We keep losing sales to people doing up old kitchens who want a mixer tap that looks a century old and works like a new one. I want a one-hole, two-handle kitchen mixer tap with a swinging spout, ornamented wherever it shows. Plan on 12,000 a year at a works cost of about 65 euros. We're a small brassware shop: we cast, turn and plate. Our tube bender takes plain round tube only, and two people do all the assembly with hand tools.

It goes in a 35 mm deck hole and has to cover at least 10 mm all round, because old holes are chipped. Use the fitting kit we stock: an M32 x 1.5 shank with a 27 mm bore and two hoses with M10 x 1 ends and 13 mm ferrules. The wall can be 60 mm behind the hole's centre, and the tap can't be over 280 mm tall. Water should come out at least 165 mm from the spout's pivot and 170 mm above the deck, and the spout must swing through at least 180 degrees to serve two bowls. Keep the handles 25 mm clear of the deck for wiping.

Mains is up to 5 bar, hot water up to 80 °C, and the inlet side gets a 25 bar proof test. I want 8 L/min at 3 bar. Shut to full should be one movement of the wrist, with no more than 20 N on each of two fingers. People will lean on the outlet with 100 N and force a shut handle with 6 N m. A plumber must be able to change a worn valve from above. It's drinking water, so it has to pass the lead test.

## Design

**What the brief loads and limits**

The outlet load governs the spout. At a reach of 184.5 mm, 100 N gives 18.5 N m at the pivot. Inlet passages see 25 bar. The open spout normally sees only back pressure, but a blocked outlet can bring it to mains pressure, so I size the swivel for 6 bar. Lengths are in millimetres and heights are from the deck.

**Decisions**

1. **A Y-shaped body keeps the crosses off the deck.** The handles reach 37 from their axes.
   - Level valve axes would have to stand at least 62 high to leave 25 under the arms. That is where the spout's socket lies.
   - Upright axes would need to stand about 77 out to leave finger room beside the column, so the body's arms would be twice as long.
   - Axes 64° from vertical put the valve faces only 39 out. The arms clear the deck by 28 and the collar by about 40.

2. **Bought quarter-turn ceramic cartridges.** A rising screw valve needs several turns and lifts its handle. A G1/2 cartridge opens in 90°, has its own stops, and comes out with a 17 mm spanner. Buying it also saves lapping ceramic discs here.

3. **Hot and cold stay apart up to the valves.** The 27 shank bore sets the hose ports 13.5 apart: 13.5 + 13 = 26.5. Each port meets its own 10 mm inlet drilling. About 3 of brass separates the inlets from the mixing chamber, so 25 bar gives roughly 2.5 x 5 / 3 = 4 MPa.

4. **The spout stands 11 behind the handles.** The inlets keep the chamber's floor high. A central socket would stand across the water's way; set back, it leaves a passage in front. The rear finial still ends 48.5 behind the hole's centre.

5. **The swivel runs on acetal, not brass.** Brass on brass would wear.
   - The 19.7 spigot stays 0.15 clear of its 20 socket and runs on two slit acetal rings.
   - Their bearing lengths are 16.5 apart between centres, so each takes 18,450 / 16.5 = 1,120 N. That is 9 MPa on the guide ring and 13 MPa on the split ring's skirt.
   - The split ring's flange carries the weight. A collar holds it down with 0.1 play, so tightening cannot pinch it.
   - Two 16 x 2 O-rings between the rings are squeezed 17%.

6. **A thick turned riser.** Its bore is 13. The weakest section is the 17.46 groove: 18,450 / 362 mm³ = 51 MPa.

7. **A cast spout with reeds.** Plain bent tube would look bare beside the rest, and our bender refuses a reeded profile. I cast it with 24 reeds around a 12 bore. It rises before it turns down; a level tube with the same 35 bend would put the outlet near 163 high, under the limit. At its 16 mm plain root the stress is 100 x 159 / 275 mm³ = 58 MPa.

8. **Handles in five pieces.** A one-piece cross would have its arms where the slides for the ball's diamond pattern must withdraw. A hub with four screwed arms lets each piece leave its die. The price is eight threaded joints per tap.

9. **Brass where it is wet, zinc where it is dry.** The cost aim decides this. The base ring, shrouds, hubs and arms carry no water, so they are die cast in zinc with their ornament. The body, spout and collar are brass. So are the finials and caps, which are dry but small and simply turned from bar.

10. **A wide base with its own seal.** The 59 base ring covers the hole by 12 all round. Its seal stands 0.6 proud of the recess and is squeezed 20%. The ring bears on the body's flange, so clamp force bypasses its thread. Within the 180° swing the brief asks for, the outlet load tips the base most with the spout swung to the side, 184.8 from the hole's centre. Holding it down then takes 100 x (184.8 - 29.5) / 29.5 = 530 N from the nut.

**Making the pieces**

- **Body:** CC754S brass, gravity die cast around two sand cores. Foot and neck are turned; ports and valve seats are milled. The leaf relief is sunk so that it draws from the die.
- **Spout tube:** CC754S, gravity die cast around a wired sand core, with its ends milled to size.
- **Collar and aerator housing:** CC754S, investment cast because of their all-round ornament, then bored and tapped.
- **Riser, elbow and threaded tip:** turned from CW617N. The elbow is then cross drilled.
- **Finials and caps:** turned from C360 bar.
- **Base ring, shrouds, hubs and arms:** die cast zinc, with screw threads cut afterwards. They take 15 µm of copper under nickel.
- **Acetal rings:** moulded. **Flat seals:** cut from EPDM strip.
- **Finish:** satin nickel, darkened, brushed back on the high spots and lacquered.
- **Bought:** cartridges with their seals, O-rings, M4 x 10 handle screws, and a low M22 aerator insert rated 9 L/min.

**Assembly**

1. Silver-solder the tube and riser to the elbow and the tip to the tube; then polish and plate. No rubber or plastic is near the torch.
2. Screw both cartridges into the body.
3. Slip the collar over the spigot; add the split ring, greased O-rings and guide ring.
4. Push the spigot home and tighten the collar with low-strength compound, which a strap wrench can undo.
5. Fit the finials, aerator insert, gasket and housing. Test with water.
6. Screw on the shrouds. Fit the arms to the hubs, then the handles, screws and caps.
7. Screw on the base ring and push in its seal.

**Check against the brief**

- Deck hole and fitting kit: met; cover is 12 all round when centred, and still 10.5 with the 32 shank against the edge of the 35 hole.
- Reach: met, 184.5. Outlet height: met, 189 at its lowest rim.
- Overall height: met, 252.5 over the top finial. Wall: met, 48.5 behind the hole's centre.
- Swing: met; there is no end stop. Handles over the deck: met, 28 at the lowest point of their turn.
- One wrist movement: met, 90°.
- Effort: to be tested. A cartridge needing 1 N m asks for 1,000 / (2 x 30) = 17 N on each of two arms.
- Flow: to be tested. At 9 L/min the elbow's 8 mm drilling runs at 3 m/s, a velocity head of only about 0.05 bar.
- 5 bar, 80 °C and 25 bar proof: stresses are low, about 4 MPa against the cast brass's proof stress of about 120; tightness is to be tested.
- 100 N on the outlet: the brass holds, at 58 MPa against the same 120. The acetal is to be tested: pressure at the guide ring's edge is estimated near 32 MPa, acetal's limit for a lasting load in the cold. At 80 °C it keeps only about half its strength, so even a brief push isn't shown to be safe, and a weight left hanging there is too much. Before release, both rings must be worked out hot, then lengthened or made of a stronger plastic if they fail.
- 6 N m on a handle: about 80 MPa in an arm's stud if one arm takes it all; die cast zinc yields near 220, so it holds. The cartridge's stops are to be tested.
- Valve change from above: met. Cap, screw, handle and shroud come off first.
- Lead: to be tested. These brasses contain lead, so the waterways are lead washed. A failure would mean other grades for the castings and the wetted turned parts.
- Works cost: not costed; pieces, plating and labour must be priced against the 65 euros before release. Zinc dry parts and bought cartridges serve it.
- Volume: the dies and moulds suit 12,000 a year. Whether two people can assemble that many by hand isn't shown; the soldering and fitting must be timed.
- Ornament: open. The caps and the tip's ring are nearly plain; they need relief, or the buyer must be asked whether they may stay so.

I accept three further trade-offs. The tap is heavy, at an estimated 1.8 to 2.0 kg, partly from the cast spout and thick riser. The spout's core is about 16 diameters long and is the hardest casting job here. The aerator housing takes only a low insert.

design.py (build123d, millimetres) builds the pieces and their assembly, and ends with product, the parts list, where each made piece names the folder of its shop programs. Its other words: bodies: what moves as one, the first standing still; joins: how the copies of a body hold; joints: a tree, each at 0 in the pose drawn; holds_by: the pair that keeps a setting, or hand, or load; stops: copies that meet at the end of a range; order: each copy with the way it comes from, and how far; show: about six seconds of the product at work; stands: false if it is held, hung or bolted down; mounted: what a wall, door or bench holds; yearly: how many are made in a year; spec: the ratings, loads, sizes and flows of such a product.

FILE: design.py
from functools import cache
from math import sqrt

from build123d import *


# Heights run from the deck up the tap; its front is -y. Profiles are (radius, height[, arc radius]).

# Base. The fitting kit (shank, washers, nut, hoses) is packed loose and goes on at the sink.
BASE_D, BASE_TOP, BEAD_R, BEAD_Z, BEAD_D = 59, 12.5, 25, 11, 4.4
BASE = [(BASE_D / 2, 0), (BASE_D / 2, 1), (26.6, 8.2), (26.1, 9.1), (BEAD_R + BEAD_D / 2, BEAD_Z, -BEAD_D / 2),
        (23.4, BASE_TOP, -BEAD_D / 2)]
LEAF_COUNT, LEAF_R, LEAF_Z, LEAF_SLOPE = 18, 28, 4.7, 20
LEAF_VEINS = [(1.2, -1.5), (1.5, -0.1), (1.1, 1.1)]
PEARL_R, PEARL_Z, PEARL_ANGLES = 25.7, 8.1, (7, 13)
RECESS_D, RECESS_DEEP, BASE_THREAD_TOP = 55, 2.4, 7.5
SEAL_D, SEAL_BORE, SEAL_T = RECESS_D + 0.7, 49, 3
FOOT_THREAD, FOOT_PITCH, FOOT_END, FLANGE_R = 40, 1.5, 1, 23  # M40 x 1.5 in the base ring
FOOT_LIP_D = 35.5  # stands out of the base's underside, round the shank's thread
SHANK_THREAD, SHANK_PITCH, SHANK_DEEP = 32, 1.5, 12  # M32 x 1.5 mounting shank with a bore of 27, for a 35 mm deck hole
ROOF_Z, PORT_X, PORT_THREAD, PORT_DEEP, PORT_TOP = 18, 6.75, 10, 10, 32  # M10 x 1 ports for hoses with ferrules up to 13
PORT_SEAT_D, PORT_SEAT_DEEP, PORT_LEAD = 10.5, 3.5, 0.5  # plain bore for the hose's O-ring, with a lead-in at 30 degrees

# Body: sections of the yoke as (x, bottom, top, front, back)
YOKE = [(0, 14, 60, -18.5, 23), (12, 16, 59, -17.5, 21), (24, 21, 57.5, -15.5, 16.5), (35, 27.5, 59, -13.9, 13.9), (47, 34.2, 64.7, -13.6, 13.6)]
FORK_Z, FORK_ANGLE, FORK_LENGTH = 27, 64, 43.5
SETBACK, NECK_R, NECK_Z = 11, 15.5, 64  # the spout stands behind the handles
FOOT_BLEND, NECK_BLEND = 11, 2.5
FOOT = [(0, BASE_TOP), (FLANGE_R, BASE_TOP), (FLANGE_R, 13.5), (17, 34, 42), (0, 34)]
NECK = [(0, 28), (6, 28), (NECK_R, 54, -41), (NECK_R, NECK_Z), (0, NECK_Z)]
NECK_THREAD, NECK_TOP, SOCKET_D, SOCKET_Z = 26, 71, 20, 45  # M26 x 1
SOCKET = [(SOCKET_D / 2 + 0.5, NECK_TOP), (SOCKET_D / 2, NECK_TOP - 1.3), (SOCKET_D / 2, SOCKET_Z)]
WALL, CHAMBER = 3.5, [(7.5, 39.5), (9.5, 42), (13, 48), (21, 46), (21, 54)]  # half outline (x, z) of the mixing chamber
# Acanthus: each leaf runs through (x, z, half width) and is mirrored
LEAVES = [
    [(1.5, 26, 2.4), (4.5, 30.5, 3.6), (10, 34, 3.2), (19, 37, 2.7), (28, 38.7, 2.5), (32.5, 41.5, 2.4)],
    [(9, 32, 1.2), (15, 33, 1.9), (20.5, 33, 1.6)],
    [(14, 35, 1.2), (21, 35.2, 1.9), (26, 35.5, 1.5)],
    [(20, 39.5, 1), (23.5, 41.5, 1.3), (25.5, 44, 1.4)],
    [(1, 34.5, 1.8), (8, 38.7, 2.1), (15, 42, 2.2), (21.5, 44, 1.7)],
    [(1, 36.5, 1.6), (7, 42, 2.2), (14, 46, 2.6), (20, 48, 2.4)],
    [(2, 40, 1.3), (7, 45.5, 2.1), (12, 49.5, 2.8), (15.5, 51, 2.5)],
    [(1, 43, 1.2), (3.6, 47.5, 2.1), (6.5, 51.5, 3)],
]
BOSSES = [(27, 10, 0.7), (47, 3.4, 0.4), (53.5, 6, 0.7)]  # on the middle line: (z, radius, share of it sunk)

# G1/2 quarter-turn cartridge; heights from the body's valve face
G_HALF, G_PITCH, G_DRILL, G_DEEP = 20.955, 25.4 / 14, 19, 12
SEAT_DEEP, INLET_D, INLET_DEEP, ROOM_D, ROOM_DEEP = 23, 10, 34, 23, 21.5
GLAND_D, GLAND_DEEP, GLAND_LEAD = 21.5, 2.5, 0.35  # with a lead-in at 30 degrees
SHROUD_THREAD, CARTRIDGE_FLANGE, HEX_TOP = 24, 5, 13  # M24 x 1
DISC_D, DISC_Z, DISC_T, WINDOW_H, STOP_Z, VALVE_TURN = 15.5, -17.5, 2.5, 6, -9, 90
THREAD_END, STEM_D, HEX_AF, SCREW_L, WASHER_SQUEEZE = -10.5, 8, 17, 10, 0.5
SPLINES, SPLINE_D, SPLINE_ROOT, SPINDLE_TOP = 20, 7.6, 6.8, 32

# Handle; heights from the body's valve face
SHROUD = [(15.5, 0), (15.5, 1.6), (14.6, 2.8, -1.5), (10.8, 22), (9.8, 23, -1)]
SHROUD_THREAD_DEEP, SHROUD_BORE_DEEP = 6.5, 8.2
SCROLL_R, SCROLL_Z, SHROUD_SLOPE, SCROLL_ANGLE = 13, 11, 11, 23
HUB_R, HUB_Z, HUB_NECK_D, HUB_BOTTOM, HUB_TOP = 14.5, 43, 15.5, 21, 54.5
HUB_PITS, HUB_PIT_ROWS, HUB_PIT_STEP = 20, 7, 13.5  # in a row, rows, degrees from row to row
POCKET_D, POCKET_Z, CAP_SEAT_DEEP = 14, 35, 4.5
SPLINE_PLAY, SPLINE_MOUTH_D = {HUB_BOTTOM: 0.2, SPINDLE_TOP: 0.03}, 9  # cast splines close in on the spindle from a countersunk mouth
ARM_SEAT, ARM_THREAD, ARM_STUD, ARM_SINK_D = 13, 10, 7.8, 10.4  # M10 x 1 on a hollow stud
ARM_BEADS, ARM_BEAD_R, ARM_BEAD_Z, ARM_FACE, ARM_SCROLL_R = 28, 9.6, 21, 23.2, 4.4
ARM = [(6.3, 0), (5.1, 7, 21), (9.9, 19.5, 18), (9.9, ARM_BEAD_Z), (8.5, ARM_FACE), (0, ARM_FACE)]
ARM_CORE = [(0, 20.7), (2.2, 18.5, 2.2)]
HANDLE_TURNS = {1: -5, -1: 7}  # how the right and the left cross stand when shut
CAP_D, CAP_T, CAP_NAIL = 17, 1.6, 0.8  # a groove under its rim takes a nail
CAP_PLUG_D, CAP_PLUG_L, CAP_GROOVE_D, CAP_GROOVE_W, CAP_RING_Z = POCKET_D - 0.5, 4, 11.5, 2, -2  # only the O-ring touches the hub's bore, so the cap can tilt out

# Swivel
COLLAR_D, COLLAR_H, COLLAR_BORE = 30, 12.2, 20.8
COLLAR_PITS, COLLAR_PIT_ROWS, COLLAR_PIT_STEP = 24, 4, 3.1
SPIGOT_D, SPIGOT_END, WATER_D = 19.7, SOCKET_Z, 13  # runs on two acetal rings, clear of the socket
GUIDE_D, GUIDE_BORE, GUIDE_Z, GUIDE_L = SOCKET_D - 0.06, 17.5, 47, 7
RING_D, RING_T, RING_SKIRT, RING_WAIST = 24.8, 3, 6.5, -1.5  # the collar shuts in its flange, the socket its skirt
RING_GAP, RING_PLAY, GATE_FLAT = 2, 0.1, 0.2  # both rings
ORING_Z, ORING_GROOVE_D, ORING_GROOVE_W = (56.8, 60.8), 16.7, 2.7
SHOULDER_Z = NECK_TOP + RING_T

# Riser and elbow
ELBOW_Z, BALL_R, RISER_SEAT = 215, 17, 13
TENON_D, TENON_L, SOLDER_GAP = 18, 6, 0.1
RISER = [(10.25, SHOULDER_Z), (10.25, 88.5), (9.3, 89.6), (9.7, 105.5, -21), (11.3, 107.2), (11.3, 132.5),
         (11.3, 150.5, 21), (11.3, 174.5), (9.7, 176.2), (9.7, 190, -19), (11.4, 191.7), (10.9, ELBOW_Z - RISER_SEAT)]
FINIAL_SEAT, ELBOW_MOUTH, ELBOW_LEAD = 16.3, 27.5, 1.4
ELBOW = [(sqrt(BALL_R**2 - FINIAL_SEAT**2), -FINIAL_SEAT), (BALL_R, 0, -BALL_R), (12.3, sqrt(BALL_R**2 - 12.3**2), -BALL_R),
         (12.3, 13.2), (10.8, 15), (10.8, 23), (11.7, 24.2), (11.7, ELBOW_MOUTH - 1), (10.7, ELBOW_MOUTH, -1)]
TUBE_START, SOCKET_DEEP, CROSS_D, CROSS_PAST = 17, TENON_L + 0.2, 9, 1.5
FINIAL_THREAD, FINIAL_PITCH, FINIAL_STUD, FINIAL_TAP, FINIAL_DRILL, FINIAL_HOLE = 5, 0.8, 6.5, 7.7, 4.2, 9  # M5
KNOB_R, KNOB_Z = 6.6, 14.6
FINIAL = [(4.6, 0), (4.6, 0.6), (3, 4.5, 6), (4.6, 8.2, 6), (4.6, KNOB_Z - sqrt(KNOB_R**2 - 4.6**2)),
          (KNOB_R, KNOB_Z, -KNOB_R), (0, KNOB_Z + KNOB_R, -KNOB_R)]

# Spout: each leg is a straight and then a bend of (radius, angle)
TUBE_D, TUBE_TAIL = 18, 7
TUBE_LEGS = [(67, 40, 33), (27.5, 35, -118)]
REEDS, REED_D = 24, 2.6  # cast, since the bender takes no reeded brass tube; those at the parting lie shallower
TUBE_BORE, TUBE_END_D, TUBE_ROOT, END_CHAMFER = 12, 16, 10.7, 0.4  # both ends are cut plain, so that the solder closes all round
TUBE_SOCKET_D = TUBE_END_D + SOLDER_GAP

# Outlet; heights from its face, upstream
OUTLET_THREAD, OUTLET_BORE, OUTLET_TOP, MOUTH_D, LEDGE_Z = 22, 21, 15.3, 18, 4  # M22 x 1 aerator
OUTLET_BEADS, OUTLET_BEAD_R, OUTLET_BEAD_Z, OUTLET_FACE, OUTLET_SCROLL_R = 56, 15.7, 7, 0.7, 11.8
OUTLET = [(MOUTH_D / 2, 0), (9.7, 0), (10, OUTLET_FACE), (13.6, OUTLET_FACE), (13.9, 0), (14.7, 0), (15.5, 0.9),
          (16, OUTLET_BEAD_Z), (15.6, 8.2), (13.4, 11.5), (12.8, OUTLET_TOP)]
SCREEN_SLOTS, SCREEN_PITCH = 15, 1.1
INSERT_FLANGE_D, INSERT_TOP, GASKET_D, GASKET_BORE, GASKET_T = 19.9, 6.8, 20.7, 14.5, 2
TIP_D, TIP_FLANGE, TIP_TOP = 24.5, 15.5, 19.5
OUTLET_TAPPED, TIP_END, TIP_BORE, TIP_LEAD, TUBE_END = 7, 8.5, 14, 0.4, 12.7
RELIEF_W, RELIEF_DEEP = 1.6, 0.75  # thread reliefs, for a pitch of 1

NECK_AXIS = Axis((0, SETBACK, 0), (0, 0, 1))
UP = (Align.CENTER, Align.CENTER, Align.MIN)
DOWN = (Align.CENTER, Align.CENTER, Align.MAX)


def section(points):
    """The closed profile through points, in the XZ plane."""
    with BuildSketch(Plane.XZ) as sketch:
        with BuildLine():
            for a, b in zip(points, points[1:] + points[:1]):
                RadiusArc(a[:2], b[:2], b[2]) if len(b) > 2 else Line(a[:2], b[:2])
        make_face()
    return sketch.sketch


def stud(d, end, shoulder, pitch=1):
    """Profile of a male thread from its chamfered end to a relief at its shoulder."""
    way = 1 if shoulder > end else -1
    root, relief = d / 2 - RELIEF_DEEP * pitch, shoulder - way * RELIEF_W * pitch
    return [(root, end), (d / 2, end + way * RELIEF_DEEP * pitch), (d / 2, relief), (root, relief), (root, shoulder)]


def groove(outer, z0, z1, d):
    return [(outer / 2, z0), (d / 2, z0), (d / 2, z1), (outer / 2, z1)]


def on_side(radius, z, slope, angle=0):
    """A place on a round wall that leans in by slope: z points out of it, y up it."""
    return Rot(0, 0, angle) * Pos(radius, 0, z) * Rot(0, 90 - slope, 90)


def valve(side):
    """The valve face on the right (1) or left (-1) arm of the body."""
    return Pos(0, 0, FORK_Z) * Rot(0, side * FORK_ANGLE, 0) * Pos(0, 0, FORK_LENGTH)


def diamond(length, width, depth):
    """A pyramid that cuts a diamond-shaped pit."""
    with BuildPart() as pit:
        with BuildSketch(Plane.XY.offset(0.2 * depth), mode=Mode.PRIVATE) as mouth:
            Polygon((0.6 * width, 0), (0, 0.6 * length), (-0.6 * width, 0), (0, -0.6 * length))
        loft([mouth.face(), Vertex(0, 0, -depth)])
    return pit.part


def scroll(radius, wire):
    """A C-scroll with a bead at each end, open toward -x."""
    with BuildPart() as curl:
        Torus(radius, wire, major_angle=270, rotation=(0, 0, -135), align=Align.NONE)
        with PolarLocations(radius, 2, -135, 540):
            Sphere(1.25 * wire)
    return curl.part


def flower(petal):
    """Four petals round a bud."""
    with BuildPart() as bloom:
        Cone(0.65 * petal, 0.1 * petal, 0.5 * petal, align=UP)
        with PolarLocations(1.7 * petal, 4, 45):
            Cone(petal, 0.3 * petal, 0.6 * petal, align=UP)
    return bloom.part


def wings(radius, spread, middle, z, height):
    """Two opposite sectors about the z axis."""
    with BuildPart() as pair:
        with Locations((0, 0, z)), PolarLocations(0, 2, middle - spread / 2):
            Cylinder(radius, height, spread, align=(Align.NONE, Align.NONE, Align.MIN))
    return pair.part


def spline_outline(play=0):
    return [Vector((SPLINE_ROOT if k % 4 > 1 else SPLINE_D) / 2 + play, 0).rotate(Axis.Z, 360 / SPLINES * (k // 4 + (-0.1, 0.1, 0.4, 0.6)[k % 4]))
            for k in range(4 * SPLINES)]


def yoke(wall=0):
    """The two arms of the Y as one loft, or the room inside their wall."""
    with BuildPart() as arms:
        for x, bottom, top, front, back in [(-row[0], *row[1:]) for row in YOKE[:0:-1]] + YOKE:
            with BuildSketch(Plane.YZ.offset(x)), Locations(((front + back) / 2, (bottom + top) / 2)):
                Ellipse((top - bottom) / 2 - wall, (back - front) / 2 - wall, rotation=-90)
        loft()
    return arms.part


@cache
def body_skin():
    """The yoke, blended into the flared foot and the neck behind it."""
    with BuildPart() as skin:
        add(yoke())
        revolve(Rot(0, 0, 90) * section(FOOT))
        fillet(skin.edges(Select.NEW), FOOT_BLEND)
        revolve(Pos(0, SETBACK) * section(NECK), NECK_AXIS)
        fillet(skin.edges(Select.NEW), NECK_BLEND)
    return skin.part


def under_skin(x, z, radius, sunk=0.35):
    """The middle of a round relief on the front: sunk deeper where the skin turns away, so that it draws from the die."""
    point, normal = body_skin().find_intersection_points(Axis((x, -50, z), (0, 1, 0)))[0]
    return point - normal * radius * max(sunk, sqrt(1 - normal.Y**2) - 0.05)


def acanthus_leaf(stations):
    """A rounded leaf that lies partly sunk in the body's front and ends in a curl."""
    spine = [under_skin(x, z, half) for x, z, half in stations]
    with BuildPart() as leaf:
        for k, (x, z, half) in enumerate(stations):
            along = spine[min(k + 1, len(spine) - 1)] - spine[max(k - 1, 0)]
            with BuildSketch(Plane(spine[k], x_dir=along.cross(Vector(0, 1, 0)).cross(along), z_dir=along)):
                Circle(half)
        loft()
        with Locations(Plane(spine[-1], x_dir=(0, 1, 0), z_dir=(along.X, 0, along.Z))):
            Sphere(1.12 * half)
    return leaf.part


@cache
def body_outside():
    """The skin with its acanthus relief."""
    leaves = [acanthus_leaf(stations) for stations in LEAVES]
    with BuildPart() as outside:
        add(body_skin())
        add(leaves + [leaf.mirror(Plane.YZ) for leaf in leaves], clean=False)
        for z, radius, sunk in BOSSES:
            with Locations(under_skin(0.01, z, radius, sunk)):
                Sphere(radius, rotation=(0, 0, 90))
    return outside.part


@cache
def waterways():
    """The cored mixing chamber, with a room round each cartridge; the spout's socket hangs into it."""
    with BuildPart() as core:
        add(yoke(WALL))
        extrude(section(CHAMBER + [(-x, z) for x, z in CHAMBER[::-1]]), 30, both=True, mode=Mode.INTERSECT)
        with Locations((0, SETBACK, SOCKET_Z)):
            Cylinder(SOCKET_D / 2 + WALL, NECK_TOP - SOCKET_Z, align=UP, mode=Mode.SUBTRACT)
            Cylinder(SOCKET_D / 2 + 0.3, 2, align=DOWN)
        with Locations(*[valve(side) * Pos(0, 0, -G_DEEP) for side in (1, -1)]):
            Cylinder(ROOM_D / 2, ROOM_DEEP - G_DEEP, align=DOWN)
    return core.part


def body_hollows():
    """All that is cored, bored, drilled and tapped out of the body."""
    with BuildPart() as hollows:
        add(waterways())
        revolve(Pos(0, SETBACK) * section([(0, NECK_TOP), *SOCKET, (0, SOCKET_Z)]), NECK_AXIS)
        Cylinder(SHANK_THREAD / 2, FOOT_END + SHANK_DEEP, align=UP)
        Cylinder((SHANK_THREAD - SHANK_PITCH) / 2, ROOF_Z, align=UP)
        for side in (1, -1):
            with Locations(Pos(side * PORT_X, 0, ROOF_Z) * Rot(180, 0, 0)):
                add(lead_in(PORT_SEAT_D, PORT_LEAD))
                Cylinder(PORT_SEAT_D / 2, PORT_SEAT_DEEP, align=DOWN)
                Cylinder(PORT_THREAD / 2, PORT_DEEP, align=DOWN)
                add(drilled(PORT_THREAD - 1, PORT_TOP - ROOF_Z))
            with Locations(valve(side)):
                Cylinder(20, 20, align=UP)
                add(lead_in(GLAND_D, GLAND_LEAD))
                for d, deep in ((GLAND_D, GLAND_DEEP), (G_HALF, G_DEEP + 1), (G_DRILL, SEAT_DEEP)):
                    Cylinder(d / 2, deep, align=DOWN)
                add(drilled(INLET_D, INLET_DEEP))
    return hollows.part


FOOT_STUD = [(FOOT_LIP_D / 2, FOOT_END), (FOOT_LIP_D / 2, RECESS_DEEP), *stud(FOOT_THREAD, RECESS_DEEP, BASE_TOP, FOOT_PITCH)]


@cache
def make_body():
    with BuildPart() as body:
        add(body_outside())
        revolve(section([(0, FOOT_END), *FOOT_STUD, (0, BASE_TOP)]))
        revolve(Pos(0, SETBACK) * section([(0, NECK_TOP), *stud(NECK_THREAD, NECK_TOP, NECK_Z), (0, NECK_Z)]), NECK_AXIS)
        add(body_hollows(), mode=Mode.SUBTRACT)
    return body.part


def base_leaf():
    """A leaf of the base's border, with pits between its veins."""
    vein = diamond(2.4, 1.2, 0.45)
    with BuildPart() as leaf:
        for z, size in ((-0.6, 1), (0.7, 0.68)):
            with BuildSketch(Plane.XY.offset(z)):
                with BuildLine():
                    ThreePointArc((-4.4 * size, 0), (0, -3.9 * size), (4.4 * size, 0))
                    RadiusArc((4.4 * size, 0), (0, 4.6 * size), -7 * size)
                    RadiusArc((0, 4.6 * size), (-4.4 * size, 0), -7 * size)
                make_face()
        loft()
        for side in (1, -1):
            with Locations(*[Pos(side * x, y, 0.7) * Rot(0, 0, -side * 60) for x, y in LEAF_VEINS]):
                add(vein, mode=Mode.SUBTRACT)
    return leaf.part


@cache
def make_base_ring(bore=((FOOT_THREAD / 2, BASE_THREAD_TOP), (FOOT_THREAD / 2, RECESS_DEEP))):
    with BuildPart() as motif:  # a leaf, two pearls and a band across the bead
        with Locations(on_side(LEAF_R, LEAF_Z, LEAF_SLOPE)):
            add(base_leaf())
        with Locations(Pos(BEAD_R, 0, BEAD_Z) * Rot(90, 0, -75)):
            Torus(BEAD_D / 2 - 0.4, 0.9, major_angle=160, align=Align.NONE)
        with Locations(*[on_side(PEARL_R, PEARL_Z, 0, angle) for angle in PEARL_ANGLES]):
            Sphere(1.3, rotation=(90, 0, 0))
    with BuildPart() as ring:
        revolve(section([(RECESS_D / 2, 0), *BASE, (21.6, BASE_TOP), (21.3, BASE_THREAD_TOP + 0.5), (20.8, BASE_THREAD_TOP, 0.5), *bore,
                         (RECESS_D / 2 - 0.5, RECESS_DEEP), (RECESS_D / 2, RECESS_DEEP - 0.5, 0.5)]))
        with PolarLocations(0, LEAF_COUNT, 5):
            add(motif.part)
    return ring.part


def flat_ring(outer, bore, thickness):
    with BuildPart() as ring:
        with BuildSketch():
            Circle(outer / 2)
            Circle(bore / 2, mode=Mode.SUBTRACT)
        extrude(amount=thickness)
    return ring.part


def make_base_seal():
    return flat_ring(SEAL_D, SEAL_BORE, SEAL_T)


@cache
def make_cartridge():
    """Housing and fixed disc of the bought cartridge, with two ports, two windows and two stops."""
    end, roof, stem = 0.5 - SEAT_DEEP, STOP_Z + 2, STEM_D / 2
    ports = wings(7.2, 80, 0, DISC_Z - DISC_T, DISC_T) - Cylinder(1.4, 50)
    stops = wings(8, 150 - VALVE_TURN, 90 + VALVE_TURN / 2, STOP_Z, 2) - Cylinder(stem, 50)
    with BuildPart() as housing:
        revolve(section([(DISC_D / 2, end), (9, end), (9, THREAD_END), (G_HALF / 2, THREAD_END), (G_HALF / 2, -GLAND_DEEP),
                         (9.25, -GLAND_DEEP), (9.25, 0), (SHROUD_THREAD / 2, 0), (SHROUD_THREAD / 2, CARTRIDGE_FLANGE),
                         (stem, CARTRIDGE_FLANGE), (stem, roof), (DISC_D / 2, roof)]))
        with BuildSketch(Plane.XY.offset(CARTRIDGE_FLANGE)):
            RegularPolygon(HEX_AF / 2, 6, major_radius=False)
            Circle(stem, mode=Mode.SUBTRACT)
        extrude(amount=HEX_TOP - CARTRIDGE_FLANGE)
        with Locations((0, 0, DISC_Z)):
            Cylinder(DISC_D / 2, DISC_T, align=DOWN)
        add([ports, wings(10, 90, 0, DISC_Z, WINDOW_H)], mode=Mode.SUBTRACT)
        add(stops)
    return housing.part


@cache
def make_spindle():
    """Spindle, clip, stop tabs and moving disc of the bought cartridge, drawn shut."""
    disc, drive, tabs, stem = DISC_D / 2 - 0.1, DISC_Z + WINDOW_H, STOP_Z - 0.1, STEM_D / 2 - 0.03
    clip, splined = HEX_TOP + 0.05, HUB_BOTTOM - 1
    with BuildPart() as spindle:
        revolve(section([(0, DISC_Z), (2, DISC_Z), (2, drive), (disc, drive), (disc, tabs), (stem, tabs), (stem, clip), (5.5, clip),
                         (5.5, clip + 1), (stem, clip + 1), (stem, splined), (3.3, splined), (3.3, SPINDLE_TOP), (0, SPINDLE_TOP)]))
        add([wings(disc, 104, 0, DISC_Z, WINDOW_H), wings(7.5, 30, 0, tabs, 2.05)])
        with BuildSketch(Plane.XY.offset(splined)):
            Polygon(*spline_outline(), align=None)
        extrude(amount=SPINDLE_TOP - 0.5 - splined)
        with Locations((0, 0, SPINDLE_TOP)):
            Hole(2, SCREW_L)
    return spindle.part


def make_seat_washer():
    return flat_ring(16, 12, 3.5)


def o_ring(bore, cord):
    with BuildPart() as ring:
        Torus((bore + cord) / 2, cord / 2)
    return ring.part


SHROUD_BORE = ((SHROUD_THREAD / 2 - 0.5, SHROUD_BORE_DEEP), (SHROUD_THREAD / 2 - 0.5, SHROUD_THREAD_DEEP),
               (SHROUD_THREAD / 2, SHROUD_THREAD_DEEP), (SHROUD_THREAD / 2, 0))

@cache
def make_shroud(bore=SHROUD_BORE):
    band = [on_side(SCROLL_R, SCROLL_Z, SHROUD_SLOPE, angle) * Pos(0, rise, -sunk) * Rot(0, 0, turn) * ornament
            for angle, rise, sunk, turn, ornament in ((0, 0, 0.45, 0, flower(1.6)), (45, 0, 0.4, 0, flower(1.3)),
                                                      (SCROLL_ANGLE, 1.6, 0.6, 20, scroll(2.1, 1.1)),
                                                      (-SCROLL_ANGLE, -0.6, 0.6, 200, scroll(2.1, 1.1)))]
    with BuildPart() as shroud:
        top = SHROUD[-1][1]
        revolve(section([*SHROUD, (8.3, top), (8.4, top - 2), (9.2, top - 2), (11, SHROUD_BORE_DEEP), *bore]))
        with PolarLocations(0, 4):
            add(band)
    return shroud.part


HUB_OUTSIDE = [(HUB_NECK_D / 2, HUB_BOTTOM), (HUB_NECK_D / 2, HUB_Z - sqrt(HUB_R**2 - HUB_NECK_D**2 / 4)),
               (sqrt(HUB_R**2 - (HUB_TOP - HUB_Z) ** 2), HUB_TOP, -HUB_R)]
HUB_INSIDE = [(7.4, HUB_TOP), (6.7, HUB_TOP - 1.5), (6.4, POCKET_Z + 0.8), (5.6, POCKET_Z, 0.8), (2.3, POCKET_Z), (2.25, SPINDLE_TOP),
              (3, SPINDLE_TOP), (3, HUB_BOTTOM + SPLINE_MOUTH_D / 2 - 3), (SPLINE_MOUTH_D / 2, HUB_BOTTOM)]  # cored
ARM_SEATS = [on_side(ARM_SEAT, HUB_Z, 0, 90 * k) for k in range(4)]


def hub_blank():
    """The ball with its neck, cored pocket, splines and four seats."""
    with BuildPart() as hub:
        revolve(section(HUB_OUTSIDE + HUB_INSIDE))
        for z, play in SPLINE_PLAY.items():
            with BuildSketch(Plane.XY.offset(z)):
                Polygon(*spline_outline(play), align=None)
        loft(ruled=True, mode=Mode.SUBTRACT)
        with Locations(*ARM_SEATS):
            Cylinder(8, 3, align=UP, mode=Mode.SUBTRACT)
    return hub.part


def hub_pits():
    pit = diamond(7.5, 1.7, 0.55)
    return [Pos(0, 0, HUB_Z) * Rot(0, 0, 360 / HUB_PITS * (column + row / 2)) * Rot(0, -HUB_PIT_STEP * row, 0) * on_side(HUB_R, 0, 0) * pit
            for row in range(-(HUB_PIT_ROWS // 2), HUB_PIT_ROWS // 2 + 1) for column in range(HUB_PITS)]


@cache
def make_hub():
    with BuildPart() as hub:
        add(hub_blank())
        with Locations((0, 0, HUB_TOP)):
            Hole(POCKET_D / 2, CAP_SEAT_DEEP)
        with Locations(*ARM_SEATS):
            CounterSinkHole(ARM_THREAD / 2, ARM_SINK_D / 2, ARM_SEAT - 2, 90)
        add(hub_pits(), mode=Mode.SUBTRACT)
    return hub.part


@cache
def make_arm(root=tuple(stud(ARM_THREAD, -ARM_STUD, 0))):
    with BuildPart() as arm:
        revolve(section([(2.9, root[0][1]), *root, *ARM, *ARM_CORE]))
        with Locations((0, 0, ARM_BEAD_Z)), PolarLocations(ARM_BEAD_R, ARM_BEADS, 180 / ARM_BEADS):
            Sphere(1)
        with Locations((0, 0, ARM_FACE - 0.15)):
            Torus(7.7, 0.65)
            with PolarLocations(ARM_SCROLL_R, 4, 45):
                add(scroll(1.7, 0.6))
        with Locations((0, 0, ARM_FACE - 0.5)):
            Sphere(1.6)
    return arm.part


CAP_PLUG = [(CAP_PLUG_D / 2 - 0.3, -CAP_PLUG_L), (CAP_PLUG_D / 2, 0.3 - CAP_PLUG_L)]
CAP_GROOVE = (CAP_RING_Z - CAP_GROOVE_W / 2, CAP_RING_Z + CAP_GROOVE_W / 2, CAP_GROOVE_D)
CAP = [(CAP_PLUG_D / 2, 0), (CAP_D / 2 - CAP_NAIL, 0), (CAP_D / 2 - CAP_NAIL, 0.5), (CAP_D / 2, 0.5), (CAP_D / 2, CAP_T - 0.6),
       (CAP_D / 2 - 0.3, CAP_T - 0.3), (6.8, CAP_T - 0.3), (6.5, CAP_T), (0, CAP_T)]


def make_cap():
    with BuildPart() as cap:
        revolve(section([(0, -CAP_PLUG_L), *CAP_PLUG, *groove(CAP_PLUG_D, *CAP_GROOVE), *CAP]))
    return cap.part


def make_screw():
    with BuildPart() as screw:
        revolve(section([(0, -SCREW_L), (1.55, -SCREW_L), (2, 0.5 - SCREW_L), (2, 0), (4, 0), (4, 1.4), (2.4, 3.1, -2.5), (0, 3.1)]))
        with Locations((0, 0, 3.1)), PolarLocations(0, 2, 0, 180):
            Box(4.2, 0.9, 4, mode=Mode.SUBTRACT)
    return screw.part


LIP_Z = SHOULDER_Z + RING_PLAY
COLLAR_TOP = NECK_Z + COLLAR_H
COLLAR_CORE_R, COLLAR_TAPPED = NECK_THREAD / 2 - 0.5, NECK_TOP + 1  # the thread's core bore cages the split ring
COLLAR_INSIDE = ((COLLAR_BORE / 2, COLLAR_TOP), (COLLAR_BORE / 2, LIP_Z), (COLLAR_CORE_R, LIP_Z), (COLLAR_CORE_R, COLLAR_TAPPED),
                 (NECK_THREAD / 2, COLLAR_TAPPED), (NECK_THREAD / 2, NECK_Z))


@cache
def make_collar(inside=COLLAR_INSIDE):
    with BuildPart() as collar:
        r, first = COLLAR_D / 2, NECK_Z + (COLLAR_H - COLLAR_PIT_STEP * (COLLAR_PIT_ROWS - 1)) / 2
        revolve(section([(r, NECK_Z), (r, COLLAR_TOP - 0.5), (r - 0.5, COLLAR_TOP), *inside]))
        with Locations(*[on_side(r, first + COLLAR_PIT_STEP * row, 0, 360 / COLLAR_PITS * (column + row / 2 + 0.25))
                         for row in range(COLLAR_PIT_ROWS) for column in range(COLLAR_PITS)]):
            add(diamond(6, 1.7, 0.55), mode=Mode.SUBTRACT)
    return collar.part


def open_ring(profile):
    """A ring that is slit to spring into its groove of the spigot; a flat keeps its gate off the bore."""
    with BuildPart() as ring:
        revolve(section(profile))
        with Locations((-RING_D / 2, 0)):
            Box(RING_D / 2, RING_GAP, 20, mode=Mode.SUBTRACT)
        split(bisect_by=Plane.YZ.offset(max(profile)[0] - GATE_FLAT), keep=Keep.BOTTOM)
    return ring.part


def make_split_ring():
    """Its flange carries the spout and holds it down; its skirt is the upper bearing."""
    return open_ring([(GUIDE_BORE / 2, -RING_SKIRT), (GUIDE_D / 2, -RING_SKIRT), (GUIDE_D / 2, 0), (RING_D / 2, 0), (RING_D / 2, RING_T),
                      (GUIDE_BORE / 2 + 0.1, RING_T), (GUIDE_BORE / 2, RING_WAIST)])


def make_guide_ring():
    """The lower bearing."""
    return open_ring([(GUIDE_BORE / 2, 0), (GUIDE_D / 2 - 0.3, 0), (GUIDE_D / 2, 0.6), (GUIDE_D / 2, GUIDE_L), (GUIDE_BORE / 2, GUIDE_L)])


SPIGOT = [(SPIGOT_D / 2 - 0.7, SPIGOT_END), (SPIGOT_D / 2, SPIGOT_END + 1.3)]
GROOVES = [(GUIDE_Z - RING_PLAY, GUIDE_Z + GUIDE_L + RING_PLAY, GUIDE_BORE - 0.04),
           *[(z - ORING_GROOVE_W / 2, z + ORING_GROOVE_W / 2, ORING_GROOVE_D) for z in ORING_Z],
           (NECK_TOP - RING_SKIRT - RING_PLAY, SHOULDER_Z, GUIDE_BORE - 0.04)]
RISER_TOP = ELBOW_Z - RISER_SEAT + TENON_L
TENON = [(TENON_D / 2, ELBOW_Z - RISER_SEAT), (TENON_D / 2, RISER_TOP - 0.4), (TENON_D / 2 - 0.4, RISER_TOP)]
RISER_CENTRE = [(WATER_D / 2 + 0.6, RISER_TOP), (WATER_D / 2, RISER_TOP - 1)]


def make_riser():
    with BuildPart() as riser:
        revolve(section([(WATER_D / 2, SPIGOT_END), *SPIGOT, *[p for g in GROOVES for p in groove(SPIGOT_D, *g)], *RISER, *TENON, *RISER_CENTRE]))
    return riser.part


def drilled(d, depth):
    """What a 118 degree drill takes out, from z = 0 down."""
    with BuildPart() as hole:
        revolve(section([(0, 0), (d / 2, 0), (d / 2, -depth), (0, -depth - 0.3 * d)]))
    return hole.part


def lead_in(d, wide):
    """The mouth of a bore that an O-ring or a tube enters, at 30 degrees, from z = 0 down."""
    with BuildPart() as mouth:
        Cone(d / 2, d / 2 + wide, sqrt(3) * wide, align=DOWN)
    return mouth.part


FINIAL_SEATS = [on_side(FINIAL_SEAT, 0, 0, 90), on_side(0, -FINIAL_SEAT, -90)]


def make_elbow():
    """The tube's socket is on +z, the riser's on -y."""
    with BuildPart() as elbow:
        revolve(section([(0, -FINIAL_SEAT), *ELBOW, (0, ELBOW_MOUTH)]))
        with Locations((0, 0, ELBOW_MOUTH)):
            Hole(TUBE_SOCKET_D / 2, ELBOW_MOUTH - TUBE_START)
            add(lead_in(TUBE_SOCKET_D, ELBOW_LEAD), mode=Mode.SUBTRACT)
            add(drilled(CROSS_D, ELBOW_MOUTH + CROSS_PAST), mode=Mode.SUBTRACT)
        with Locations(on_side(RISER_SEAT, 0, 0, -90)):
            Cylinder(11, 5, align=UP, mode=Mode.SUBTRACT)
            Hole((TENON_D + SOLDER_GAP) / 2, SOCKET_DEEP)
            add(drilled(CROSS_D - 1, RISER_SEAT), mode=Mode.SUBTRACT)
        with Locations(*FINIAL_SEATS):
            Cylinder(6, 2, align=UP, mode=Mode.SUBTRACT)
            Hole(FINIAL_THREAD / 2, FINIAL_TAP)
            add(drilled(FINIAL_DRILL, FINIAL_HOLE), mode=Mode.SUBTRACT)
    return elbow.part


def make_finial():
    with BuildPart() as finial:
        revolve(section([(0, -FINIAL_STUD), *stud(FINIAL_THREAD, -FINIAL_STUD, 0, FINIAL_PITCH), *FINIAL]))
    return finial.part


def tube_path(root=0, tail=TUBE_TAIL):
    """The spout's centre line in the XY plane, from root past the floor of the elbow's socket."""
    with BuildLine() as path:
        at, way = Vector(TUBE_START, 0), Vector(1, 0)
        for (straight, radius, angle), skip in zip(TUBE_LEGS, (root, 0)):
            Line(at + way * skip, at + way * straight)
            bend = JernArc(at + way * straight, way, radius, angle)
            at, way = bend @ 1, bend % 1
        if tail:
            Line(at, at + way * tail)
    return path.wire()


REEDED = tube_path(TUBE_ROOT, 0)
TUBE_ENDS = [(Location(Plane(REEDED @ end, x_dir=(0, 0, 1), z_dir=(REEDED % end) * way)), length)
             for end, way, length in ((0, -1, TUBE_ROOT), (1, 1, TUBE_TAIL))]  # each shoulder, and the plain length beyond it


def reeded_length():
    """Each reed runs on toward the parting, so that it draws from the die."""
    with BuildPart() as reeded:
        with BuildSketch(Plane.YZ.offset(TUBE_START + TUBE_ROOT)):
            with PolarLocations((TUBE_D - REED_D) / 2, REEDS) as reeds:
                Circle(REED_D / 2)
            for x, y, _ in [reed.position for reed in reeds.local_locations[1:REEDS // 2]]:
                with Locations((x, 0)):
                    Rectangle(REED_D, 2 * y)
        sweep(path=REEDED)
    return reeded.part


def tube_bore(past=1):
    """The waterway, run on past both ends."""
    with BuildPart() as bore:
        with BuildSketch(Plane.YZ.offset(TUBE_START - past)):
            Circle(TUBE_BORE / 2)
        sweep(path=tube_path(-past, TUBE_TAIL + past))
    return bore.part


def make_tube():
    with BuildPart() as tube:
        add(reeded_length())
        for shoulder, length in TUBE_ENDS:
            with Locations(shoulder):
                Cylinder(TUBE_END_D / 2, length, align=UP)
            chamfer(tube.edges(Select.LAST).sort_by(Axis(shoulder))[-1], END_CHAMFER)
        add(tube_bore(), mode=Mode.SUBTRACT)
    return tube.part


TIP = [*stud(OUTLET_THREAD, TIP_END, TIP_FLANGE), (TIP_D / 2, TIP_FLANGE), (TIP_D / 2, TIP_TOP - 0.6), (TIP_D / 2 - 0.6, TIP_TOP)]


def make_tip():
    with BuildPart() as tip:
        revolve(section([(0, TIP_END), *TIP, (0, TIP_TOP)]))
        with Locations((0, 0, TIP_TOP)):
            CounterBoreHole(TIP_BORE / 2, TUBE_SOCKET_D / 2, TIP_TOP - TUBE_END)
            add(lead_in(TUBE_SOCKET_D, TIP_LEAD), mode=Mode.SUBTRACT)
    return tip.part


OUTLET_INSIDE = ((OUTLET_THREAD / 2, OUTLET_TOP), (OUTLET_THREAD / 2, OUTLET_TAPPED), (OUTLET_BORE / 2, OUTLET_TAPPED),
                 (OUTLET_BORE / 2, LEDGE_Z), (MOUTH_D / 2, LEDGE_Z))


@cache
def make_aerator_housing(inside=OUTLET_INSIDE):
    motif = [Rot(0, 0, angle) * Pos(OUTLET_SCROLL_R, 0, OUTLET_FACE + 0.1) * Rot(180, 0, turn) * ornament
             for angle, turn, ornament in ((0, 0, flower(0.75)), (20, -90, scroll(1.2, 0.45)), (-20, 90, scroll(1.2, 0.45)))]
    with BuildPart() as housing:
        revolve(section([*inside, *OUTLET]))
        with BuildSketch(Plane.XY.offset(OUTLET_BEAD_Z)), PolarLocations(OUTLET_BEAD_R, 4):
            RectangleRounded(2, 5.4, 0.8)
        extrude(amount=1 - OUTLET_BEAD_Z, taper=4)
        with Locations((0, 0, OUTLET_BEAD_Z)), PolarLocations(OUTLET_BEAD_R, OUTLET_BEADS, 180 / OUTLET_BEADS):
            Sphere(0.8, rotation=(0, 0, 180))
        with PolarLocations(0, 4, 45):
            add(motif)
    return housing.part


def make_aerator_insert():
    with BuildPart() as insert:
        revolve(section([(0, 0.3), (MOUTH_D / 2 - 0.2, 0.3), (MOUTH_D / 2 - 0.2, LEDGE_Z), (INSERT_FLANGE_D / 2, LEDGE_Z),
                         (INSERT_FLANGE_D / 2, INSERT_TOP), (7.5, INSERT_TOP), (8.3, 0.8), (0, 0.8)]))
        with BuildSketch():
            with GridLocations(SCREEN_PITCH, 0, SCREEN_SLOTS, 1):
                Rectangle(0.5, MOUTH_D)
            Circle(8.2, mode=Mode.INTERSECT)
        extrude(amount=0.8, mode=Mode.SUBTRACT)
    return insert.part


def make_gasket():
    return flat_ring(GASKET_D, GASKET_BORE, GASKET_T)


# Where the pieces lie
TAP = Location(Plane((0, 0, SETBACK + FINIAL_SEAT + KNOB_Z + KNOB_R), x_dir=(0, -1, 0), z_dir=(1, 0, 0)))
SWIVEL = TAP * Pos(0, SETBACK)
BALL = SWIVEL * Pos(0, 0, ELBOW_Z) * Rot(90, 0, 0)
SPOUT = BALL * Rot(0, -90, 0)
MOUTH = SPOUT * Location(Plane(tube_path() @ 1, x_dir=(0, 0, 1), z_dir=-(tube_path() % 1))) * Pos(0, 0, -TUBE_END)
VALVES = [TAP * valve(side) * Rot(0, 0, turn) for side, turn in HANDLE_TURNS.items()]
ARMS = [handle * seat for handle in VALVES for seat in ARM_SEATS]
FINIALS = [BALL * seat for seat in FINIAL_SEATS]

if __name__ == "__main__":
    assembly = Compound(children=[
        TAP * make_body(),  # Body-1
        TAP * make_base_ring(),  # Base ring-1
        TAP * Pos(0, 0, RECESS_DEEP - SEAL_T) * make_base_seal(),  # Base seal-1
        *[place * make_cartridge() for place in VALVES],  # Cartridge
        *[place * make_spindle() for place in VALVES],  # Spindle
        *[place * Pos(0, 0, -SEAT_DEEP - WASHER_SQUEEZE) * make_seat_washer() for place in VALVES],  # Seat washer
        *[place * Pos(0, 0, -GLAND_DEEP / 2) * o_ring(18, 2) for place in VALVES],  # Cartridge O-ring
        *[place * make_shroud() for place in VALVES],  # Shroud
        *[place * make_hub() for place in VALVES],  # Hub
        *[place * make_arm() for place in ARMS],  # Arm
        *[place * Pos(0, 0, POCKET_Z) * make_screw() for place in VALVES],  # Handle screw
        *[place * Pos(0, 0, HUB_TOP) * make_cap() for place in VALVES],  # Cap
        *[place * Pos(0, 0, HUB_TOP + CAP_RING_Z) * o_ring(11, 1.5) for place in VALVES],  # Cap O-ring
        SWIVEL * make_collar(),  # Collar-1
        SWIVEL * make_riser(),  # Riser-1
        SWIVEL * Pos(0, 0, NECK_TOP) * make_split_ring(),  # Split ring-1
        SWIVEL * Pos(0, 0, GUIDE_Z) * make_guide_ring(),  # Guide ring-1
        *[SWIVEL * Pos(0, 0, z) * o_ring(16, 2) for z in ORING_Z],  # Swivel O-ring
        BALL * make_elbow(),  # Elbow-1
        *[place * make_finial() for place in FINIALS],  # Finial
        SPOUT * make_tube(),  # Spout tube-1
        MOUTH * make_tip(),  # Tip-1
        MOUTH * Pos(0, 0, (INSERT_TOP + TIP_END - GASKET_T) / 2) * make_gasket(),  # Gasket-1
        MOUTH * make_aerator_insert(),  # Aerator insert-1
        MOUTH * Rot(0, 0, 45) * make_aerator_housing(),  # Aerator housing-1
    ])


def at(place, *point):
    return list((place * Pos(*point or (0, 0, 0))).position)


def axis(place, way=1):
    return list(Plane(place).z_dir * way)


def made(folder, material, finish="satin nickel", threads=()):  # the nickel is darkened, brushed back and lacquered
    return {"folder": folder, "material": material, "finish": finish, "threads": list(threads)}


def thread(male, d, pitch, place, start, end):
    return {"male": male, "d": d, "pitch": pitch, "from": at(place, 0, 0, start), "to": at(place, 0, 0, end)}


def put(copies, place, way=1, travel=40):
    return {"put": copies, "from": axis(place, way), "travel": travel}


def copies(n, *pieces):
    return [f"{piece}-{n}" for piece in pieces]


OWN = Location()
CARTRIDGE = "G1/2 quarter-turn ceramic disc cartridge, 20 splines"
SIDES = {1: "cold", 2: "hot"}
ARM_COPIES = {n: [f"Arm-{4 * n - k}" for k in (3, 2, 1, 0)] for n in SIDES}

product = {
    "name": "Antique-style kitchen mixer tap",
    "yearly": 12000,
    "pieces": {
        "Body": made("body", "brass CC754S", threads=[
            thread(True, FOOT_THREAD, FOOT_PITCH, OWN, RECESS_DEEP, BASE_TOP - RELIEF_W * FOOT_PITCH),
            thread(False, SHANK_THREAD, SHANK_PITCH, OWN, FOOT_END, FOOT_END + SHANK_DEEP),
            thread(True, NECK_THREAD, 1, Pos(0, SETBACK), NECK_TOP, NECK_Z + RELIEF_W),
            *[thread(False, PORT_THREAD, 1, Pos(side * PORT_X, 0), ROOF_Z + PORT_SEAT_DEEP, ROOF_Z + PORT_DEEP) for side in (1, -1)],
            *[thread(False, G_HALF, G_PITCH, valve(side), -GLAND_DEEP, -G_DEEP) for side in (1, -1)]]),
        "Base ring": made("base_ring", "zinc", threads=[thread(False, FOOT_THREAD, FOOT_PITCH, OWN, RECESS_DEEP, BASE_THREAD_TOP)]),

        "Base seal": made("base_seal", "rubber EPDM", "black rubber"),
        "Cartridge": {"bought": CARTRIDGE, "material": "brass", "finish": "brass", "threads": [
            thread(True, G_HALF, G_PITCH, OWN, -GLAND_DEEP, THREAD_END), thread(True, SHROUD_THREAD, 1, OWN, 0, CARTRIDGE_FLANGE)]},
        "Spindle": {"bought": CARTRIDGE, "material": "brass", "finish": "brass", "threads": [thread(False, 4, 0.7, OWN, SPINDLE_TOP, SPINDLE_TOP - SCREW_L)]},
        "Seat washer": {"bought": "seat washer of a G1/2 cartridge, 16 x 12 x 3.5", "material": "silicone", "finish": "red rubber"},
        "Cartridge O-ring": {"bought": "ORING 18x2", "material": "rubber EPDM"},
        "Shroud": made("shroud", "zinc", threads=[thread(False, SHROUD_THREAD, 1, OWN, 0, SHROUD_THREAD_DEEP)]),
        "Hub": made("hub", "zinc", threads=[thread(False, ARM_THREAD, 1, seat, 0, -ARM_STUD) for seat in ARM_SEATS]),
        "Arm": made("arm", "zinc", threads=[thread(True, ARM_THREAD, 1, OWN, -ARM_STUD, -RELIEF_W)]),
        "Handle screw": {"bought": "ISO7045 M4x10", "material": "stainless steel 304"},  # ordered with a nylon locking patch
        "Cap": made("cap", "brass C360"),
        "Cap O-ring": {"bought": "ORING 11x1.5", "material": "rubber EPDM"},
        "Collar": made("collar", "brass CC754S", threads=[thread(False, NECK_THREAD, 1, OWN, NECK_Z, COLLAR_TAPPED)]),
        "Riser": made("riser", "brass CW617N"),
        "Split ring": made("split_ring", "acetal (POM)", "white plastic"),
        "Guide ring": made("guide_ring", "acetal (POM)", "white plastic"),
        "Swivel O-ring": {"bought": "ORING 16x2", "material": "rubber EPDM"},
        "Elbow": made("elbow", "brass CW617N", threads=[thread(False, FINIAL_THREAD, FINIAL_PITCH, seat, 0, -FINIAL_TAP) for seat in FINIAL_SEATS]),
        "Finial": made("finial", "brass C360", threads=[thread(True, FINIAL_THREAD, FINIAL_PITCH, OWN, -FINIAL_STUD, -FINIAL_PITCH * RELIEF_W)]),
        "Spout tube": made("spout_tube", "brass CC754S"),
        "Tip": made("tip", "brass CW617N", threads=[thread(True, OUTLET_THREAD, 1, OWN, TIP_END, TIP_FLANGE - RELIEF_W)]),
        "Gasket": made("gasket", "rubber EPDM", "black rubber"),
        "Aerator insert": {"bought": "M22 aerator insert, 9 L/min", "material": "acetal (POM)", "finish": "stainless steel"},  # its screen is steel
        "Aerator housing": made("aerator_housing", "brass CC754S", threads=[thread(False, OUTLET_THREAD, 1, OWN, OUTLET_TOP, OUTLET_TAPPED)]),
    },
    "bodies": {
        "frame": ["Body-1"],
        "spout": [*copies(1, "Riser", "Split ring", "Guide ring", "Swivel O-ring", "Elbow", "Finial", "Spout tube", "Tip", "Gasket",
                          "Aerator insert", "Aerator housing"), *copies(2, "Swivel O-ring", "Finial")],
        **{f"{name} handle": copies(n, "Spindle", "Hub", "Handle screw", "Cap", "Cap O-ring") + ARM_COPIES[n] for n, name in SIDES.items()},
    },
    "joins": [
        ["Riser-1", "Elbow-1", "solder"], ["Spout tube-1", "Elbow-1", "solder"], ["Tip-1", "Spout tube-1", "solder"],  # silver solder, by torch
        ["Split ring-1", "Riser-1", "snap"], ["Guide ring-1", "Riser-1", "snap"], ["Base seal-1", "Base ring-1", "press"],
        *[[*copies(n, "Seat washer", "Cartridge"), "press"] for n in SIDES],
        *[[*copies(n, "Cap O-ring", piece), "press"] for n in SIDES for piece in ("Cap", "Hub")],  # rubber's grip only: the cap prises out
        # Anaerobic compound in the threads locks these, and keeps splashes from passing inside the base ring
        ["Base ring-1", "Body-1", "glue"], *[[f"Finial-{n}", "Elbow-1", "glue"] for n in (1, 2)],
        *[[arm, f"Hub-{n}", "glue"] for n in SIDES for arm in ARM_COPIES[n]],
        ["Collar-1", "Body-1", "glue"],  # low-strength compound: the swivel can't work the collar loose, a strap wrench can
    ],
    "joints": [
        {"name": "swivel", "type": "hinge", "on": "frame", "moves": "spout", "at": at(SWIVEL, 0, 0, NECK_Z), "axis": axis(SWIVEL),
         "holds_by": ["Swivel O-ring-1", "Body-1"]},
        *[{"name": name, "type": "hinge", "on": "frame", "moves": f"{name} handle", "at": at(VALVES[n - 1]), "axis": axis(VALVES[n - 1]),
           "range": [0, VALVE_TURN], "holds_by": copies(n, "Spindle", "Cartridge")} for n, name in SIDES.items()],
    ],
    "stops": [{"joint": name, "at": end, "between": copies(n, "Spindle", "Cartridge")} for n, name in SIDES.items() for end in (0, VALVE_TURN)],
    "order": [
        put(["Body-1"], TAP),
        *[step for n in SIDES for step in (
            {"group": f"valve {n}", "steps": [put(copies(n, "Cartridge", "Spindle"), VALVES[n - 1]),
                                              put(copies(n, "Cartridge O-ring", "Seat washer"), VALVES[n - 1], -1)]},
            put([f"@valve {n}"], VALVES[n - 1]))],
        {"group": "spout", "steps": [
            put(["Elbow-1"], BALL), put(["Spout tube-1"], BALL), put(["Tip-1"], MOUTH, -1), put(["Riser-1"], TAP, -1),
            put(["Collar-1"], TAP, -1), put(["Split ring-1"], TAP, -1), put(["Swivel O-ring-2"], TAP, -1), put(["Swivel O-ring-1"], TAP, -1),
            put(["Guide ring-1"], TAP, -1)]},
        put(["@spout"], TAP),
        *[put([f"Finial-{n}"], place) for n, place in enumerate(FINIALS, 1)],
        {"group": "aerator", "steps": [put([copy], MOUTH) for copy in copies(1, "Aerator housing", "Aerator insert", "Gasket")]},
        put(["@aerator"], MOUTH, -1),
        *[step for n in SIDES for step in (
            put(copies(n, "Shroud"), VALVES[n - 1]),
            {"group": f"handle {n}", "steps": [put(copies(n, "Hub"), VALVES[n - 1]),
                                               *[put([arm], place) for arm, place in zip(ARM_COPIES[n], ARMS[4 * n - 4:])]]},
            put([f"@handle {n}"], VALVES[n - 1]), put(copies(n, "Handle screw"), VALVES[n - 1]),
            {"group": f"cap {n}", "steps": [put(copies(n, "Cap"), VALVES[n - 1]), put(copies(n, "Cap O-ring"), VALVES[n - 1], -1)]},
            put([f"@cap {n}"], VALVES[n - 1]))],
        put(["Base ring-1"], TAP, -1), put(["Base seal-1"], TAP, -1),
    ],
    "show": [
        {"move": {"cold": VALVE_TURN}, "seconds": 1}, {"move": {"hot": VALVE_TURN}, "seconds": 1},
        {"move": {"swivel": 55}, "seconds": 1}, {"move": {"swivel": -55}, "seconds": 1.5},
        {"move": {"swivel": 0}, "seconds": 0.8}, {"move": {"cold": 0, "hot": 0}, "seconds": 1},
    ],
    "stands": False,
    "mounted": ["Body-1"],  # the shank of the fitting kit draws it down on the base ring
    "spec": {
        "grams": 1800,
        "mates": [["Body-1", "M32x1.5"], ["Body-1", "M10x1"], ["Body-1", "G1/2"], ["Tip-1", "M22x1"]],
        "loads": [{"in": "Body-1", "bar": 25}, {"on": "Aerator housing-1", "newtons": 100, "way": axis(TAP, -1), "at": at(MOUTH)},
                  *[{"joint": name, "newton_metres": 6} for name in SIDES.values()]],  # proof pressure, a hand on the spout, handles against their stops
        "flows": [{"of": "water", "bar": 6, "in": at(TAP, side * PORT_X, 0, ROOF_Z + 2), "out": at(MOUTH, 0, 0, LEDGE_Z),
                   "open": {name: VALVE_TURN}, "shut": {name: 0}, "bore": 5} for side, name in zip(HANDLE_TURNS, SIDES.values())],
    },
}
